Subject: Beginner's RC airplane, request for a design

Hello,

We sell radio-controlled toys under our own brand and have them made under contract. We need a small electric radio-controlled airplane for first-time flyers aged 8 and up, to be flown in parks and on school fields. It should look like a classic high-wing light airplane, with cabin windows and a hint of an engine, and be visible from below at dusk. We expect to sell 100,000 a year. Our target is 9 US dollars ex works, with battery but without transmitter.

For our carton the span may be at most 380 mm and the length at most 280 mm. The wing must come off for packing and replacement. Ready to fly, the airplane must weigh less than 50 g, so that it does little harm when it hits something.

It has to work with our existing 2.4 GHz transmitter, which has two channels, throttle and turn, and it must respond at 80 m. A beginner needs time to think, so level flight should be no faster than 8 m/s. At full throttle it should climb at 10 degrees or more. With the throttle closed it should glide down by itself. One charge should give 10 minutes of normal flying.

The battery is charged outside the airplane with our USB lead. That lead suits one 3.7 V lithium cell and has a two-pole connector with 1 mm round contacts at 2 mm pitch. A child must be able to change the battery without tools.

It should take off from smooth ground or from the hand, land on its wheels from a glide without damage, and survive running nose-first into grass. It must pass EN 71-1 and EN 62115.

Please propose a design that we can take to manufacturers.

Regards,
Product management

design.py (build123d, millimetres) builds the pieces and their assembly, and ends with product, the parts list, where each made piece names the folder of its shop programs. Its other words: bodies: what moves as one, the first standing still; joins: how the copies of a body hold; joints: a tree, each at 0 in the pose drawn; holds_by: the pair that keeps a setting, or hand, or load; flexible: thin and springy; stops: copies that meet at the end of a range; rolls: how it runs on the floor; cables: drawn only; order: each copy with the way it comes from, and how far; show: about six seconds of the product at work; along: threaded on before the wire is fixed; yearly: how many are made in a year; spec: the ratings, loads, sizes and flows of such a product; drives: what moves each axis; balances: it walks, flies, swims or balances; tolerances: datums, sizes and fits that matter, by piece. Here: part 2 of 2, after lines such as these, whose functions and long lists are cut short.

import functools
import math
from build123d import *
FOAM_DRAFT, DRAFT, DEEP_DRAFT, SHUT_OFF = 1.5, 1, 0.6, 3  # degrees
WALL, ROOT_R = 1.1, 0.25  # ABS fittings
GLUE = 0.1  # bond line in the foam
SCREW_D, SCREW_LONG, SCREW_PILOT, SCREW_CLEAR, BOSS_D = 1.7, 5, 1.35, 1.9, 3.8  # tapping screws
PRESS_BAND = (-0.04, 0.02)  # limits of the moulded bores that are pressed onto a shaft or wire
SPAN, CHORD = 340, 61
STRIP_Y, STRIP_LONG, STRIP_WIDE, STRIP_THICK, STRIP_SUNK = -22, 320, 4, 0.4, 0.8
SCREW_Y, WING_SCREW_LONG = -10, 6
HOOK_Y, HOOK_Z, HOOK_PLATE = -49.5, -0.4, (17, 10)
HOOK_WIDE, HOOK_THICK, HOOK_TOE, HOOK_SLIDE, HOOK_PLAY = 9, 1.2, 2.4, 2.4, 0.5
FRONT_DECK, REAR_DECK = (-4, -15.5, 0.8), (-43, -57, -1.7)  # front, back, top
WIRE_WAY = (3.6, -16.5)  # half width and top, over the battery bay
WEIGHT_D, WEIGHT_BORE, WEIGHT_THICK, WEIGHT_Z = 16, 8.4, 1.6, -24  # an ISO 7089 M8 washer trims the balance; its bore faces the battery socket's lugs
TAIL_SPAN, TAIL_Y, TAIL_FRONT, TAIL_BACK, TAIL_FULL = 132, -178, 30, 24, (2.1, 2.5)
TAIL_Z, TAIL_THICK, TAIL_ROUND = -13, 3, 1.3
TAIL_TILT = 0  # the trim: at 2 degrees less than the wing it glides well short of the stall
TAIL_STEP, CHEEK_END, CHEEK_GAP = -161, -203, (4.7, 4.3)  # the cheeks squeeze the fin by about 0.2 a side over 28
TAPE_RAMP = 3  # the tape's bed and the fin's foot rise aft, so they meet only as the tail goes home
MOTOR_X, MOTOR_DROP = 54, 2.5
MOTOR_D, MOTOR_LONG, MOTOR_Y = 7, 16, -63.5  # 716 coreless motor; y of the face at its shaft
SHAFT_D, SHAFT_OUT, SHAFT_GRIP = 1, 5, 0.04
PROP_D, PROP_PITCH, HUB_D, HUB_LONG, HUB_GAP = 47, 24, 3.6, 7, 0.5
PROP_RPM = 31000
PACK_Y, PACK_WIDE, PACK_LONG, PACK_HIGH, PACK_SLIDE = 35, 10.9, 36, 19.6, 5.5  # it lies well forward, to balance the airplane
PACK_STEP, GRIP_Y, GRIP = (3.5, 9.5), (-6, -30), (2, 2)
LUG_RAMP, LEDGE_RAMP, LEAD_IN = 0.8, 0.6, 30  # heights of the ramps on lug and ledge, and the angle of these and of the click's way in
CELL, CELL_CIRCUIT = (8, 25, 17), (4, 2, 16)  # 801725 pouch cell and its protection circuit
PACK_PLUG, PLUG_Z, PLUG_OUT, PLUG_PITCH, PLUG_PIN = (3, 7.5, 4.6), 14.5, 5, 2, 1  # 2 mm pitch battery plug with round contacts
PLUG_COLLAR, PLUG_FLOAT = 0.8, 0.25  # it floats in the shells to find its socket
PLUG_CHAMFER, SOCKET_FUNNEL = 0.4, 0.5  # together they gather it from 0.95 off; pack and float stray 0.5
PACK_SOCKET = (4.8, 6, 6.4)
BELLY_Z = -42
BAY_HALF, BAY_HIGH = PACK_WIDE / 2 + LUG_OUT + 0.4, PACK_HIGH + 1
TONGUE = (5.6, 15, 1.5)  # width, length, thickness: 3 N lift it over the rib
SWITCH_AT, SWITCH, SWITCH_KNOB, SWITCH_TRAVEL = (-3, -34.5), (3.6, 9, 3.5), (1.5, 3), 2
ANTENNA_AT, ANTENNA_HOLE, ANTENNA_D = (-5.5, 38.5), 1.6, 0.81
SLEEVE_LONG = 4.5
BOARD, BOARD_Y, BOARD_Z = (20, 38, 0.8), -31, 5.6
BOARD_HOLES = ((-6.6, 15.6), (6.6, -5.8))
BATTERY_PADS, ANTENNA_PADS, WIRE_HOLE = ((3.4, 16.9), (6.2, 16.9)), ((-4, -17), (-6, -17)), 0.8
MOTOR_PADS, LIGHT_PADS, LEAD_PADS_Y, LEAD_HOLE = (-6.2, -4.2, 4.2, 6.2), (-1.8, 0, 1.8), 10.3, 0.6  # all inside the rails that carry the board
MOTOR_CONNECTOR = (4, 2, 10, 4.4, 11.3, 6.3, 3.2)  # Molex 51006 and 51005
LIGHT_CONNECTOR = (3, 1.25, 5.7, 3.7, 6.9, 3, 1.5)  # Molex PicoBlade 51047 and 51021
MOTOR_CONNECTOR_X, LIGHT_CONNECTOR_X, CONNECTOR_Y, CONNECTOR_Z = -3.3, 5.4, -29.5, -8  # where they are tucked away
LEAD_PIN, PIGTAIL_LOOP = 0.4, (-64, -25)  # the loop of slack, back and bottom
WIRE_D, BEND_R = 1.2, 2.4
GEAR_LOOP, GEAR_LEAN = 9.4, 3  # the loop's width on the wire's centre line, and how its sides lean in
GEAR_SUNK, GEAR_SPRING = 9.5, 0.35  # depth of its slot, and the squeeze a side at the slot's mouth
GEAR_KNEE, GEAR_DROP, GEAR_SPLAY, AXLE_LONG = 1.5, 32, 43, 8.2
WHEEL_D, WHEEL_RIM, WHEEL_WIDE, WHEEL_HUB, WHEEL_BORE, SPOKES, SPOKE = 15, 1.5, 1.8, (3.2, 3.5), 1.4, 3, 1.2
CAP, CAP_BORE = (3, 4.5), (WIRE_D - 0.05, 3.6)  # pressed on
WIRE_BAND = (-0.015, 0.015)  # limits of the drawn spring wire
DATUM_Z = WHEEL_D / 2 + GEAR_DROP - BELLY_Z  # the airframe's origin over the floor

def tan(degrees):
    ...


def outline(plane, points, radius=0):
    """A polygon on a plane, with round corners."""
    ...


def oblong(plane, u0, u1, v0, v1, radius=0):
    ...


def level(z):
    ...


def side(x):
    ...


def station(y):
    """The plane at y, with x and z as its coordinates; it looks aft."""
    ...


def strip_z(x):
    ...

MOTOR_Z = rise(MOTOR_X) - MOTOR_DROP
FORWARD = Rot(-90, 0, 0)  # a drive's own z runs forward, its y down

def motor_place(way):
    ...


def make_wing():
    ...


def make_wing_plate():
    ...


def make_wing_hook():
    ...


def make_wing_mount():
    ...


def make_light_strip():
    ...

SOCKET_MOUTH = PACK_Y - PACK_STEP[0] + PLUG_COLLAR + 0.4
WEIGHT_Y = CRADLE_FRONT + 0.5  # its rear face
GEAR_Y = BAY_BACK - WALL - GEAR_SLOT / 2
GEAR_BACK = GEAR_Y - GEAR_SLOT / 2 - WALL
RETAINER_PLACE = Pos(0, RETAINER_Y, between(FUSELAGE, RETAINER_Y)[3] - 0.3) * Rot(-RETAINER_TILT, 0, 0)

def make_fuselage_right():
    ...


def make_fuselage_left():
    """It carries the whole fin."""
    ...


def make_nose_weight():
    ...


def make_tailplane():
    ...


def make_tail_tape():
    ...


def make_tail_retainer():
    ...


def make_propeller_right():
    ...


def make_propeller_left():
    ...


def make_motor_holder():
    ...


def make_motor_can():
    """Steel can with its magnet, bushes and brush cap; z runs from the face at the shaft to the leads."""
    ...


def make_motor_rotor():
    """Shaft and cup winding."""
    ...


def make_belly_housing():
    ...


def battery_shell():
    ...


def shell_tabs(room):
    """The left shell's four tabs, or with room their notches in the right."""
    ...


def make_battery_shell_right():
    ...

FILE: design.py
def make_battery_shell_left():
    with BuildPart() as shell:
        add(battery_shell())
        mirror(about=Plane.YZ, mode=Mode.REPLACE)
        add(shell_tabs(0))
    return shell.part


def make_cell():
    with BuildPart() as cell:
        Box(*CELL, align=(Align.CENTER, Align.MAX, Align.CENTER))
        fillet(cell.edges().filter_by(Axis.Y), 2)
        Box(*CELL_CIRCUIT, align=(Align.CENTER, Align.MIN, Align.CENTER))
    return cell.part


def plug_outline(y, room=0):
    """Two cut corners key the battery plug."""
    x, z = PACK_PLUG[0] / 2 + room, PACK_PLUG[2] / 2 + room
    return outline(station(y), [(-x, -z), (x - 0.7, -z), (x, 0.7 - z), (x, z - 0.7), (x - 0.7, z), (-x, z)])


def make_battery_plug():
    with BuildPart() as plug:
        extrude(plug_outline(PLUG_OUT), PACK_PLUG[1])
        for y in (PLUG_COLLAR + 0.1, -WALL - 0.15):
            extrude(oblong(station(y), -PACK_PLUG[0] / 2 - 1, PACK_PLUG[0] / 2 + 1, -PACK_PLUG[2] / 2 - 0.4, PACK_PLUG[2] / 2 + 0.4), PLUG_COLLAR)
        chamfer(plug.edges().group_by(Axis.Y)[-1], PLUG_CHAMFER)
        with Locations([Pos(0, PLUG_OUT, way * PLUG_PITCH / 2) * FORWARD for way in (-1, 1)]):
            CounterSinkHole(PLUG_PIN / 2, PLUG_PIN / 2 + 0.15, PLUG_OUT - 0.5, 90)
    return plug.part


def make_battery_socket():
    (wide, long, high), deep = PACK_SOCKET, PLUG_OUT - PLUG_COLLAR
    with BuildPart() as socket:
        Box(wide, long, high, align=(Align.CENTER, Align.MIN, Align.CENTER))
        extrude(plug_outline(deep, 0.05), deep, mode=Mode.SUBTRACT)
        loft([plug_outline(0, 0.05 + SOCKET_FUNNEL), plug_outline(SOCKET_FUNNEL / tan(LEAD_IN), 0.05)], ruled=True, mode=Mode.SUBTRACT)
        # The pins end behind the funnel, where the plug is already centred
        with BuildSketch(station(deep)):
            with GridLocations(0, PLUG_PITCH, 1, 2):
                Circle(PLUG_PIN / 2)
        extrude(amount=deep - 1.6)
        with Locations([(way * PLUG_PITCH / 2, long - 1, high / 2 + 0.5) for way in (-1, 1)]):
            Box(0.4, 1, 1)
    return socket.part


# ---------------------------------------------------------------- control board

def poles(count, pitch):
    return [pitch * (k - (count - 1) / 2) for k in range(count)]


def make_control_board():
    with BuildPart() as board:
        with BuildSketch():
            RectangleRounded(*BOARD[:2], 1)
            with Locations(*BOARD_HOLES):
                Circle(SCREW_CLEAR / 2, mode=Mode.SUBTRACT)
            with Locations(*BATTERY_PADS, *ANTENNA_PADS):
                Circle(WIRE_HOLE / 2, mode=Mode.SUBTRACT)
            with Locations([(x, LEAD_PADS_Y) for x in MOTOR_PADS + LIGHT_PADS]):
                Circle(LEAD_HOLE / 2, mode=Mode.SUBTRACT)
        extrude(amount=BOARD[2])
    return board.part


def lead_outline(wide, thick, z, room=0):
    """The plug's section, with a key along one side."""
    x, y = wide / 2 - 0.6 + room, thick / 2 - 0.6 + room
    return outline(level(z), [(-x, -y), (x, -y), (x, y - 0.6), (x - 0.5, y - 0.6), (x - 0.5, y), (0.5 - x, y), (0.5 - x, y - 0.6), (-x, y - 0.6)])


def lead_socket(count, pitch, wide, thick, long, deep, _):
    """Its mouth is at z = 0."""
    with BuildPart() as socket:
        Box(wide, thick, long, align=(Align.CENTER, Align.CENTER, Align.MAX))
        extrude(lead_outline(wide, thick, 0), -deep, mode=Mode.SUBTRACT)
        loft([lead_outline(wide, thick, 0, 0.3), lead_outline(wide, thick, -0.5)], ruled=True, mode=Mode.SUBTRACT)
        with Locations([(x, 0, -deep) for x in poles(count, pitch)]):
            Cylinder(LEAD_PIN / 2, deep - 1, align=(Align.CENTER, Align.CENTER, Align.MIN))
    return socket.part


def lead_plug(count, pitch, wide, thick, _, deep, grip):
    with BuildPart() as plug:
        extrude(lead_outline(wide, thick, 0), -deep)
        Box(wide, thick, grip, align=(Align.CENTER, Align.CENTER, Align.MIN))
        with Locations([(x, 0, -deep) for x in poles(count, pitch)]):
            Cylinder(LEAD_PIN / 2, deep - 0.8, align=(Align.CENTER, Align.CENTER, Align.MIN), mode=Mode.SUBTRACT)
    return plug.part


def make_motor_socket():
    return lead_socket(*MOTOR_CONNECTOR)


def make_light_socket():
    return lead_socket(*LIGHT_CONNECTOR)


def make_motor_plug():
    return lead_plug(*MOTOR_CONNECTOR)


def make_light_plug():
    return lead_plug(*LIGHT_CONNECTOR)


def make_power_switch():
    """It hangs under the board."""
    with BuildPart() as switch:
        Box(*SWITCH, align=(Align.CENTER, Align.CENTER, Align.MAX))
        with Locations((0, 0, -SWITCH[2])):
            Box(SWITCH_KNOB[0] + 0.1, SWITCH_KNOB[0] + SWITCH_TRAVEL, 2, align=(Align.CENTER, Align.CENTER, Align.MIN), mode=Mode.SUBTRACT)
    return switch.part


def make_switch_knob():
    with BuildPart() as knob:
        with Locations((0, 0, 2 - SWITCH[2])):
            Box(SWITCH_KNOB[0], SWITCH_KNOB[0], SWITCH_KNOB[1] + 2, align=(Align.CENTER, Align.CENTER, Align.MAX))
    return knob.part


def make_antenna_sleeve():
    with BuildPart() as sleeve:
        Cylinder(ANTENNA_HOLE / 2 - 0.03, SLEEVE_LONG, align=(Align.CENTER, Align.CENTER, Align.MIN))
        Hole(ANTENNA_D / 2 + 0.01)
    return sleeve.part


def tapping_screw(long):
    r, head = SCREW_D / 2, 0.95 * SCREW_D
    with BuildPart() as screw:
        with BuildSketch(Plane.XZ):
            Polygon((0, -long), (0.15, -long), (r, 0.8 * SCREW_D - long), (r, 0), (head, 0), (head, 0.8), (1.1, 1.4), (0, 1.4), align=None)
        revolve(axis=Axis.Z)
        with Locations((0, 0, 1.4)):
            Box(1.8, 0.4, 1.6, mode=Mode.SUBTRACT)
            Box(0.4, 1.8, 1.6, mode=Mode.SUBTRACT)
    return screw.part


def make_board_screw():
    return tapping_screw(SCREW_LONG)


def make_wing_screw():
    return tapping_screw(WING_SCREW_LONG)


# ---------------------------------------------------------------- undercarriage

KNEE_X = GEAR_LOOP / 2 + (GEAR_DROP - GEAR_KNEE) * tan(GEAR_SPLAY)
GEAR_PATH = [(KNEE_X + AXLE_LONG, -GEAR_DROP), (KNEE_X, -GEAR_DROP), (GEAR_LOOP / 2, -GEAR_KNEE), (GEAR_LOOP / 2 - (GEAR_SUNK - WIRE_D / 2 + GEAR_KNEE) * tan(GEAR_LEAN), GEAR_SUNK - WIRE_D / 2)]  # one side's corners; z from the belly
CAP_X = KNEE_X + AXLE_LONG - CAP_BORE[1]
WHEEL_X = CAP_X - 0.4 - WHEEL_HUB[1] / 2


def make_gear_leg():
    with BuildPart() as leg:
        with BuildLine(Plane.XZ) as path:
            FilletPolyline(*GEAR_PATH, *[(-x, z) for x, z in GEAR_PATH[::-1]], radius=BEND_R)
        with BuildSketch(side(GEAR_PATH[0][0])):
            with Locations((0, -GEAR_DROP)):
                Circle(WIRE_D / 2)
        sweep(path=path.wire())
    return leg.part


def make_wheel():
    with BuildPart() as wheel:
        with BuildSketch(Plane.XZ):
            with Locations(((WHEEL_D - WHEEL_RIM) / 2, 0)):
                RectangleRounded(WHEEL_RIM, WHEEL_WIDE, 0.6)
            with Locations((WHEEL_BORE / 2, 0)):
                hub = Rectangle((WHEEL_HUB[0] - WHEEL_BORE) / 2, WHEEL_HUB[1], align=(Align.MIN, Align.CENTER), mode=Mode.PRIVATE)
            add(hub.face().chamfer_2d(0.25, 0.25, hub.face().vertices()))
        revolve(axis=Axis.Z)
        with PolarLocations(WHEEL_HUB[0] / 2 - 0.4, SPOKES, 90):
            Box((WHEEL_D - WHEEL_RIM - WHEEL_HUB[0]) / 2 + 0.4, SPOKE, SPOKE - 0.1, align=(Align.MIN, Align.CENTER, Align.CENTER))
        fillet(wheel.edges(Select.NEW), ROOT_R)
    return wheel.part


def make_wheel_cap():
    with BuildPart() as cap:
        with BuildSketch():
            Circle(CAP[0] / 2)
        extrude(amount=CAP[1], taper=DRAFT)
        fillet(cap.edges().sort_by(Axis.Z)[-1], 0.8)
        with Locations(Rot(180, 0, 0)):
            CounterSinkHole(CAP_BORE[0] / 2, WIRE_D / 2 + 0.3, CAP_BORE[1], 90)
    return cap.part


# ---------------------------------------------------------------- assembly

AIR = Pos(0, 0, DATUM_Z)
TAIL = AIR * Pos(0, TAIL_Y, TAIL_Z) * Rot(TAIL_TILT, 0, 0)
BELLY = AIR * Pos(0, 0, BELLY_Z)
PACK = BELLY * Pos(0, PACK_Y, 0)
BOARD_TOP = BELLY * Pos(0, BOARD_Y, BOARD_Z + BOARD[2])
MOTOR_JOINT, LIGHT_JOINT = (AIR * Pos(x, CONNECTOR_Y, CONNECTOR_Z) * FORWARD for x in (MOTOR_CONNECTOR_X, LIGHT_CONNECTOR_X))
CELL_X, CELL_FRONT = WALL + GLUE + (CELL[0] - PACK_WIDE) / 2, WALL + 0.4 + CELL[1] - PACK_LONG  # the other side is left free for it to swell

if __name__ == "__main__":
    holder, can, rotor, screw = make_motor_holder(), make_motor_can(), make_motor_rotor(), make_board_screw()
    wheel, cap, hub = make_wheel(), make_wheel_cap(), Pos(0, 0, -HUB_GAP - HUB_LONG / 2)
    assembly = Compound(children=[
        AIR * make_fuselage_left(),  # Fuselage left-1
        AIR * make_fuselage_right(),  # Fuselage right-1
        AIR * Pos(0, WEIGHT_Y, WEIGHT_Z) * FORWARD * make_nose_weight(),  # Nose weight-1
        AIR * make_wing(),  # Wing-1
        AIR * make_wing_plate(),  # Wing plate-1
        AIR * Pos(0, HOOK_Y, HOOK_Z) * make_wing_hook(),  # Wing hook-1
        AIR * make_wing_mount(),  # Wing mount-1
        AIR * make_light_strip(),  # Light strip-1
        AIR * Pos(0, SCREW_Y, FRONT_DECK[2] + WALL) * make_wing_screw(),  # Wing screw-1
        *[AIR * motor_place(way) * holder for way in (-1, 1)],  # Motor holder
        *[AIR * motor_place(way) * can for way in (-1, 1)],  # Motor can
        *[AIR * motor_place(way) * rotor for way in (-1, 1)],  # Motor rotor
        AIR * motor_place(-1) * hub * make_propeller_left(),  # Propeller left-1
        AIR * motor_place(1) * hub * make_propeller_right(),  # Propeller right-1
        TAIL * make_tailplane(),  # Tailplane-1
        TAIL * Pos(0, TAIL_STEP - TAIL_Y, TAIL_THICK) * Rot(-TAPE_RAMP, 0, 0) * Pos(0, -1, 0) * make_tail_tape(),  # Tail tape-1
        AIR * RETAINER_PLACE * make_tail_retainer(),  # Tail retainer-1
        BELLY * make_belly_housing(),  # Belly housing-1
        BELLY * Pos(0, BOARD_Y, BOARD_Z) * make_control_board(),  # Control board-1
        *[BOARD_TOP * Pos(x, y, 0) * screw for x, y in BOARD_HOLES],  # Board screw
        BELLY * Pos(*SWITCH_AT, BOARD_Z) * make_power_switch(),  # Power switch-1
        BELLY * Pos(*SWITCH_AT, BOARD_Z) * Pos(0, SWITCH_TRAVEL / 2, 0) * make_switch_knob(),  # Switch knob-1
        MOTOR_JOINT * make_motor_socket(),  # Motor socket-1
        MOTOR_JOINT * make_motor_plug(),  # Motor plug-1
        LIGHT_JOINT * make_light_socket(),  # Light socket-1
        LIGHT_JOINT * make_light_plug(),  # Light plug-1
        BELLY * Pos(*ANTENNA_AT, -0.5) * make_antenna_sleeve(),  # Antenna sleeve-1
        BELLY * Pos(0, SOCKET_MOUTH, PLUG_Z) * make_battery_socket(),  # Battery socket-1
        PACK * make_battery_shell_left(),  # Battery shell left-1
        PACK * make_battery_shell_right(),  # Battery shell right-1
        PACK * Pos(CELL_X, CELL_FRONT, PACK_HIGH / 2) * make_cell(),  # Battery cell-1
        PACK * Pos(0, -PACK_STEP[0], PLUG_Z) * make_battery_plug(),  # Battery plug-1
        BELLY * Pos(0, GEAR_Y, 0) * make_gear_leg(),  # Gear leg-1
        *[BELLY * Pos(way * WHEEL_X, GEAR_Y, -GEAR_DROP) * Rot(0, way * 90, 0) * wheel for way in (-1, 1)],  # Wheel
        *[BELLY * Pos(way * CAP_X, GEAR_Y, -GEAR_DROP) * Rot(0, way * 90, 0) * cap for way in (-1, 1)],  # Wheel cap
    ])


def at(place, x=0, y=0, z=0):
    return [round(v, 2) for v in (place * Pos(x, y, z)).position]


def lead(d, colour, *points):
    return {"d": d, "finish": colour + " plastic", "through": [["airframe", point, list(way)] for point, way in points]}


MOTOR_POLES = [MOTOR_CONNECTOR_X + x for x in poles(*MOTOR_CONNECTOR[:2])]
LIGHT_POLES = [LIGHT_CONNECTOR_X + x for x in poles(*LIGHT_CONNECTOR[:2])]
MOTOR_COLOURS, LIGHT_COLOURS = ("white", "black", "blue", "red"), ("red", "white", "blue")


def pigtail(connector, x, pad, colour):
    """From the socket to its pad on the board. The loop lets the socket be drawn 50 above the wing's seat, to be plugged in the hand."""
    (back, bottom), r = PIGTAIL_LOOP, (CONNECTOR_Z - PIGTAIL_LOOP[1]) / 2
    return lead(0.8, colour, (at(AIR, x, CONNECTOR_Y - connector[4], CONNECTOR_Z), (0, -1, 0)), (at(AIR, x, back + r, CONNECTOR_Z - 3), (0, -1, -0.2)), (at(AIR, x, back, bottom + r - 1), (0, 0, -1)),
                (at(AIR, x, back + r, bottom), (0, 1, 0)), (at(AIR, pad, BOARD_Y + LEAD_PADS_Y - 7, bottom), (0, 1, 0)), (at(BOARD_TOP, pad, LEAD_PADS_Y), (0, 0, -1)))


def motor_lead(k):
    """From the brush cap, slantwise under the wing, through the pad's notch and down to pole k of the plug; the outer poles are plus."""
    way, pole, plug = (-1 if k < 2 else 1), (-1 if k in (0, 3) else 1), MOTOR_POLES[k]
    x, y = MOTOR_X + pole * 1.2, STRIP_Y + 1 + pole * 0.5
    return lead(0.8, MOTOR_COLOURS[k], (at(AIR, way * x, MOTOR_Y + MOTOR_LONG, MOTOR_Z), (0, 1, 0)),
                (at(AIR, way * (x - 5), -39 + pole * 0.4, 2), (-way * 0.85, 0.5, 0.1)),
                (at(AIR, way * 20, y - 0.8, 2.5), (-way, 0.25, 0)),
                (at(AIR, way * 10.5, y, 2.5), (-way, 0, 0)),
                (at(AIR, plug, y, -3), (0, 0, -1)),
                (at(AIR, plug, CONNECTOR_Y + MOTOR_CONNECTOR[-1], CONNECTOR_Z), (0, -1, 0)))


def light_lead(x, colour):
    y = STRIP_Y - 1.2
    return lead(0.7, colour, (at(AIR, x, y, strip_z(x) - STRIP_THICK), (0, 0, -1)), (at(AIR, x, y, -3), (0, 0, -1)), (at(AIR, x, CONNECTOR_Y + LIGHT_CONNECTOR[-1], CONNECTOR_Z), (0, -1, 0)))


def antenna():
    # Micro-coax from the board, over the battery bay and out under the nose; its last 31 mm are bare of their braid and thinner
    z, aside = BAY_HIGH + TONGUE[2] + 2, 1 - WIRE_WAY[0]
    return lead(ANTENNA_D, "white", (at(BOARD_TOP, *ANTENNA_PADS[0]), (0, 0, 1)), (at(BOARD_TOP, -3.4, -11, 8), (0, 1, 0)), (at(BOARD_TOP, -3.4, 10, 9), (0, 1, 0.2)),
                (at(BELLY, aside, GEAR_BACK, z), (0, 1, 0)), (at(BELLY, aside, PACK_Y - 2, z), (0, 1, 0)), (at(BELLY, *ANTENNA_AT, 16), (0, 0, -1)),
                (at(BELLY, *ANTENNA_AT, -0.5), (0, 0, -1)), (at(BELLY, ANTENNA_AT[0] - 6, ANTENNA_AT[1] - 20, -12), (-0.3, -1, -0.3)))


def battery_lead(way, pad, colour):
    """From the socket's lug over the bay to its pad on the board."""
    x, y, z = way * PLUG_PITCH / 2, SOCKET_MOUTH + PACK_SOCKET[1] - 1, BAY_HIGH + TONGUE[2] + 2
    return lead(1.1, colour, (at(BELLY, x, y, PLUG_Z + PACK_SOCKET[2] / 2 + 1), (0, 0, 1)), (at(BELLY, x, y - 5, z), (0, -1, 0)), (at(BELLY, x, GEAR_BACK + 2, z), (0, -1, 0)),
                (at(BELLY, (x + pad[0]) / 2, BOARD_Y + pad[1], z - 7), (0.3, 0, -1)), (at(BOARD_TOP, *pad), (0, 0, -1)))


def cell_lead(way, colour):
    z = PLUG_Z + way * PLUG_PITCH / 2
    return lead(1, colour, (at(PACK, 0, CELL_FRONT + CELL_CIRCUIT[1], z), (0, 1, 0)), (at(PACK, 0, PLUG_OUT - PACK_STEP[0] - PACK_PLUG[1], z), (0, 1, 0)))


def foam(folder):
    return {"folder": folder, "material": "foam", "finish": "#b8babd plastic"}


def moulded(folder, material="ABS"):
    return {"folder": folder, "material": material, "finish": "#1b1b1d plastic"}


def bought(name, finish, grams, material="PA6"):
    return {"bought": name, "finish": finish, "material": material, "grams": grams}


MOTOR = "coreless brushed DC motor 716, 7 x 16 mm, 3.7 V 1 A, 45000 rpm"
SLIDE_SWITCH = "slide switch DPDT 6 V 0.3 A, 9 x 3.6 mm, 3 mm knob, with detent"
SIDES = ((1, "left", -1), (2, "right", 1))
HALVES = ("Fuselage left-1", "Fuselage right-1")

product = {
    "name": "Twin-pusher foam RC airplane, fixed wing, 340 mm span",
    "yearly": 100000,
    "balances": True,
    "pieces": {
        "Wing": foam("wing"),
        "Fuselage left": foam("fuselage_left"),
        "Fuselage right": foam("fuselage_right"),
        "Tailplane": foam("tailplane"),
        "Wing plate": moulded("wing_plate"),
        "Wing hook": moulded("wing_hook"),
        "Wing mount": moulded("wing_mount"),
        "Tail retainer": moulded("tail_retainer"),
        "Belly housing": moulded("belly_housing"),
        "Motor holder": moulded("motor_holder"),
        "Propeller left": moulded("propeller_left", "PP"),
        "Propeller right": moulded("propeller_right", "PP"),
        "Battery shell left": moulded("battery_shell_left"),
        "Battery shell right": moulded("battery_shell_right"),
        "Wheel": moulded("wheel"),
        "Wheel cap": moulded("wheel_cap", "PP"),
        "Gear leg": {"folder": "gear_leg", "material": "stainless spring steel 301", "finish": "stainless steel", "flexible": True},
        "Control board": {"folder": "control_board", "material": "FR4", "finish": "green"},
        "Wing screw": {"bought": f"TAPPING {SCREW_D}x{WING_SCREW_LONG}"},
        "Board screw": {"bought": f"TAPPING {SCREW_D}x{SCREW_LONG}"},
        "Nose weight": {"bought": "ISO7089 M8"},
        "Motor can": bought(MOTOR, "nickel", 2.1, "mild steel S235"),
        "Motor rotor": bought(MOTOR, "stainless steel", 0.4, "stainless steel 420"),
        "Light strip": bought("addressable LED light strip 3.7 V 0.3 W, 4 x 320 mm, self-adhesive", "white plastic", 1.2, "PET"),
        "Tail tape": bought("double-sided tape 4 mm", "white plastic", 0.03, "PET"),
        "Antenna sleeve": bought("soft PVC cable sleeve 0.8 x 1.5 mm", "white plastic", 0.01, "PVC"),
        "Battery cell": bought("lithium polymer cell 801725, 3.7 V 0.25 Ah 20C, with protection circuit and thermistor", "aluminium", 7, "aluminium 5052-H32"),
        "Battery plug": bought("battery plug, 2 poles, 2 mm pitch, 1 mm round contacts, 6 A", "white plastic", 0.2),
        "Battery socket": bought("battery socket, 2 poles, 2 mm pitch, 1 mm round pins, 6 A", "white plastic", 0.3),
        "Motor socket": bought("in-line socket Molex 51006, 4 poles, 2 mm pitch, 2 A", "white plastic", 0.45),
        "Motor plug": bought("plug Molex 51005, 4 poles, 2 mm pitch, 2 A", "white plastic", 0.35),
        "Light socket": bought("in-line socket Molex PicoBlade 51047, 3 poles, 1 A", "white plastic", 0.12),
        "Light plug": bought("plug Molex PicoBlade 51021, 3 poles, 1 A", "white plastic", 0.06),
        "Power switch": bought(SLIDE_SWITCH, "nickel", 0.25),
        "Switch knob": bought(SLIDE_SWITCH, "black plastic", 0.03),
    },
    # Propellers and wheel caps hold by their press fits alone: their bores are formed on ground core pins and gauged.
    "tolerances": {
        **{f"Propeller {name}": {"features": [{"at": [(SHAFT_D - SHAFT_GRIP) / 2, 0, (HUB_LONG - SHAFT_OUT) / 2], "size": list(PRESS_BAND)}]} for _, name, _ in SIDES},
        "Wheel cap": {"features": [{"at": [CAP_BORE[0] / 2, 0, CAP_BORE[1] / 2], "size": list(PRESS_BAND)}]},
        "Gear leg": {"features": [{"at": [round(way * CAP_X, 2), WIRE_D / 2, -GEAR_DROP], "size": list(WIRE_BAND)} for *_, way in SIDES]},
    },
    "bodies": {
        "airframe": list(HALVES),
        **{f"{name} propeller": [f"Motor rotor-{k}", f"Propeller {name}-1"] for k, name, _ in SIDES},
        **{f"{name} wheel": [f"Wheel-{k}"] for k, name, _ in SIDES},
        "knob": ["Switch knob-1"],
    },
    "joins": [
        [*HALVES, "glue"],
        *[[piece, half, "glue"] for piece in ("Belly housing-1", "Wing mount-1", "Tail retainer-1", "Nose weight-1") for half in HALVES],
        *[[piece, "Wing-1", "glue"] for piece in ("Wing plate-1", "Wing hook-1", "Light strip-1", "Motor holder-1", "Motor holder-2")],
        *[["Tail tape-1", piece, "glue"] for piece in ("Tailplane-1", "Fuselage left-1")],  # light strip, cell and tail stick by adhesive tape
        ["Tailplane-1", "Tail retainer-1", "snap"],
        *[[f"Motor can-{k}", f"Motor holder-{k}", "glue"] for k, *_ in SIDES],
        *[[f"Motor rotor-{k}", f"Propeller {name}-1", "press"] for k, name, _ in SIDES],
        ["Power switch-1", "Control board-1", "solder"],
        ["Motor plug-1", "Motor socket-1", "press"],  # both plugs hold by a friction lock and can be drawn
        ["Light plug-1", "Light socket-1", "press"],
        *[[piece, "Belly housing-1", "glue"] for piece in ("Battery socket-1", "Antenna sleeve-1")],
        ["Battery shell left-1", "Battery shell right-1", "weld"],  # ultrasonic; the ridge that melts is left out
        ["Battery cell-1", "Battery shell left-1", "glue"],
        ["Battery shell left-1", "Belly housing-1", "snap"],
        ["Battery shell right-1", "Belly housing-1", "snap"],
        ["Gear leg-1", "Belly housing-1", "clamp"],
        *[[f"Wheel cap-{k}", "Gear leg-1", "press"] for k, *_ in SIDES],
    ],
    "joints": [
        *[{"name": f"{name} propeller", "type": "hinge", "on": "airframe", "moves": f"{name} propeller", "at": at(AIR * motor_place(way)), "axis": [0, way, 0]} for _, name, way in SIDES],
        *[{"name": f"{name} wheel", "type": "hinge", "on": "airframe", "moves": f"{name} wheel", "at": at(BELLY, way * WHEEL_X, GEAR_Y, -GEAR_DROP), "axis": [-1, 0, 0]} for _, name, way in SIDES],
        {"name": "power", "type": "slide", "on": "airframe", "moves": "knob", "at": at(BELLY, *SWITCH_AT, BOARD_Z - SWITCH[2]), "axis": [0, 1, 0], "range": [-SWITCH_TRAVEL, 0], "holds_by": ["Switch knob-1", "Power switch-1"]},
    ],
    "stops": [{"joint": "power", "at": end, "between": ["Switch knob-1", "Power switch-1"]} for end in (-SWITCH_TRAVEL, 0)],
    "drives": [{"joint": f"{name} propeller", "by": [f"Motor can-{k}", f"Motor rotor-{k}"], "rated": 0.0007, "peak": 0.0012, "speed": PROP_RPM * 6, "brake": False} for k, name, _ in SIDES],
    "rolls": {"along": [0, 1, 0], "wheels": [[f"{name} wheel", f"Wheel-{k}"] for k, name, _ in SIDES]},

    # Supply: the cell gives 3.7 V (4.2 full) and up to 5 A, through its protection circuit, the pack's 6 A plug and the bay's socket to J1.
    # The airplane takes 1 A in level flight, 2.3 A at full throttle and 3.2 A with both motors at their limit.
    # The thermistor acts on the protection circuit inside the pack, which is charged outside the airplane.
    # Switched rail: the slide switch SW1 turns on Q1, which feeds all the rest; it is the only stop and cuts both motors.
    # Motors: 3.7 V, 1 A each (1.1 standing still at full throttle), from J2 (left, white is plus) and J3 (right, red is plus), pulsed by Q2 and Q3.
    # Both share one keyed 2 A plug, so they cannot be swapped. U1 reads each motor's current on a shunt (R14, R15) and holds it to 1.55 A, the peak torque;
    # a propeller that keeps it there for 0.3 s is blocked, and both motors stay off until the throttle has been closed.
    # D1, D2, C3 and C4 quench their brushes. No brakes, no encoders.
    # Light strip: 3.7 V, 0.08 A and one data line, from J4.
    # Logic rail: 3 V, 0.03 A from U4, for the controller U1, the radio U2 with its antenna at J5, the gyroscope U3 and the lamp D3.
    "cables": [
        *[motor_lead(k) for k in range(4)],
        *[light_lead(*wire) for wire in zip(LIGHT_POLES, LIGHT_COLOURS)],
        *[pigtail(MOTOR_CONNECTOR, *wire) for wire in zip(MOTOR_POLES, MOTOR_PADS, MOTOR_COLOURS)],
        *[pigtail(LIGHT_CONNECTOR, *wire) for wire in zip(LIGHT_POLES, LIGHT_PADS, LIGHT_COLOURS)],
        battery_lead(-1, BATTERY_PADS[0], "red"), battery_lead(1, BATTERY_PADS[1], "black"),
        cell_lead(1, "red"), cell_lead(-1, "black"),
        antenna(),
    ],
    "order": [
        {"group": "board", "steps": [
            {"put": ["Control board-1"]},
            {"put": ["Power switch-1", "Switch knob-1"], "from": [0, 0, -1], "travel": 10}]},
        {"group": "belly", "steps": [
            {"put": ["Belly housing-1"]},
            {"put": ["Antenna sleeve-1"], "from": [0, 0, -1], "travel": 10},
            {"put": ["@board"], "from": [0, 0, 1], "travel": 30},
            {"put": ["Board screw-1", "Board screw-2"], "from": [0, 0, 1], "travel": 25},
            {"put": ["Battery socket-1"], "from": [0, 0, 1], "travel": 15}]},
        *[{"group": f"{name} connector", "steps": [{"put": [f"{name} socket-1"]}, {"put": [f"{name} plug-1"], "from": [0, 1, 0], "travel": 10}]} for name in ("Motor", "Light")],
        *[{"group": f"{name} drive", "steps": [
            {"put": [f"Motor holder-{k}"]},
            {"put": [f"Motor can-{k}", f"Motor rotor-{k}"], "from": [0, -1, 0], "travel": 20},
            {"put": [f"Propeller {name}-1"], "from": [0, -1, 0], "travel": 10}]} for k, name, _ in SIDES],
        {"group": "wing", "steps": [
            {"put": ["Wing-1"]},
            {"put": ["Wing plate-1"], "from": [0, 0, 1], "travel": 20},
            {"put": ["Wing hook-1", "Light strip-1"], "from": [0, 0, -1], "travel": 20},
            *[{"put": [f"@{name} drive"], "from": [0, 0, -1], "travel": 20} for _, name, _ in SIDES]]},
        {"group": "tail", "steps": [{"put": ["Tailplane-1"]}, {"put": ["Tail tape-1"], "from": [0, 0, 1], "travel": 15}]},
        {"group": "gear", "steps": [
            {"put": ["Gear leg-1"]},
            *[{"put": [f"{piece}-{k}"], "from": [way, 0, 0], "travel": 12} for piece in ("Wheel", "Wheel cap") for k, _, way in SIDES]]},
        {"group": "pack", "steps": [
            {"put": ["Battery shell left-1"]},
            {"put": ["Battery cell-1", "Battery plug-1"], "from": [1, 0, 0], "travel": 15},
            {"put": ["Battery shell right-1"], "from": [1, 0, 0], "travel": 15}]},
        {"put": ["Fuselage left-1"]},
        {"put": ["@belly"], "from": [1, 0, 0], "travel": 25},
        {"put": ["Wing mount-1", "Tail retainer-1", "Nose weight-1"], "from": [1, 0, 0], "travel": 25},
        {"put": ["Fuselage right-1"], "from": [1, 0, 0], "travel": 25},
        *[{"put": [f"@{name} connector"], "from": [0, 0, 1], "travel": 55} for name in ("Motor", "Light")],  # plugged above the open cabin, then tucked in
        {"put": ["@wing"], "path": [[0, HOOK_SLIDE, 0], [0, 0, 50]]},
        {"put": ["Wing screw-1"], "from": [0, 0, 1], "travel": 20},
        {"put": ["@tail"], "from": [0, -1, -tan(TAIL_TILT)], "travel": 60},
        {"put": ["@gear"], "from": [0, 0, -1], "travel": 15},
        {"put": ["@pack"], "path": [[0, -PACK_SLIDE, 0], [0, 0, -25]]},
    ],
    "show": [
        {"move": {"power": -SWITCH_TRAVEL}, "seconds": 0.4},
        {"light": True, "seconds": 0.4},
        {"move": {"left propeller": 720, "right propeller": 720}, "seconds": 1.3},
        {"move": {"left propeller": 3600, "right propeller": 3600, "roll": 250}, "seconds": 2.5, "steady": True},
        {"move": {"left propeller": 4320, "right propeller": 5760, "roll": 400}, "seconds": 1.5, "steady": True},
    ],
    # With its nose weight it balances 19.5 behind the leading edge, 14 ahead of the neutral point. It stalls at 5.8 m/s, glides at 6.3 (CL 0.84),
    # flies level at 7 on 0.06 N, and at full throttle (0.18 N) climbs at 14 degrees and 8.2 m/s.
    # The beads must be EPP of that density: in general foam of 150 g/l it would weigh 61 g and balance at 33, too far back to fly.
    "spec": {"grams": 37, "size": [SPAN, 253, None], "volts": 3.7, "watts": 4.5, "run_hours": 0.17, "use": "toy, outdoor", "rpm": PROP_RPM},
}
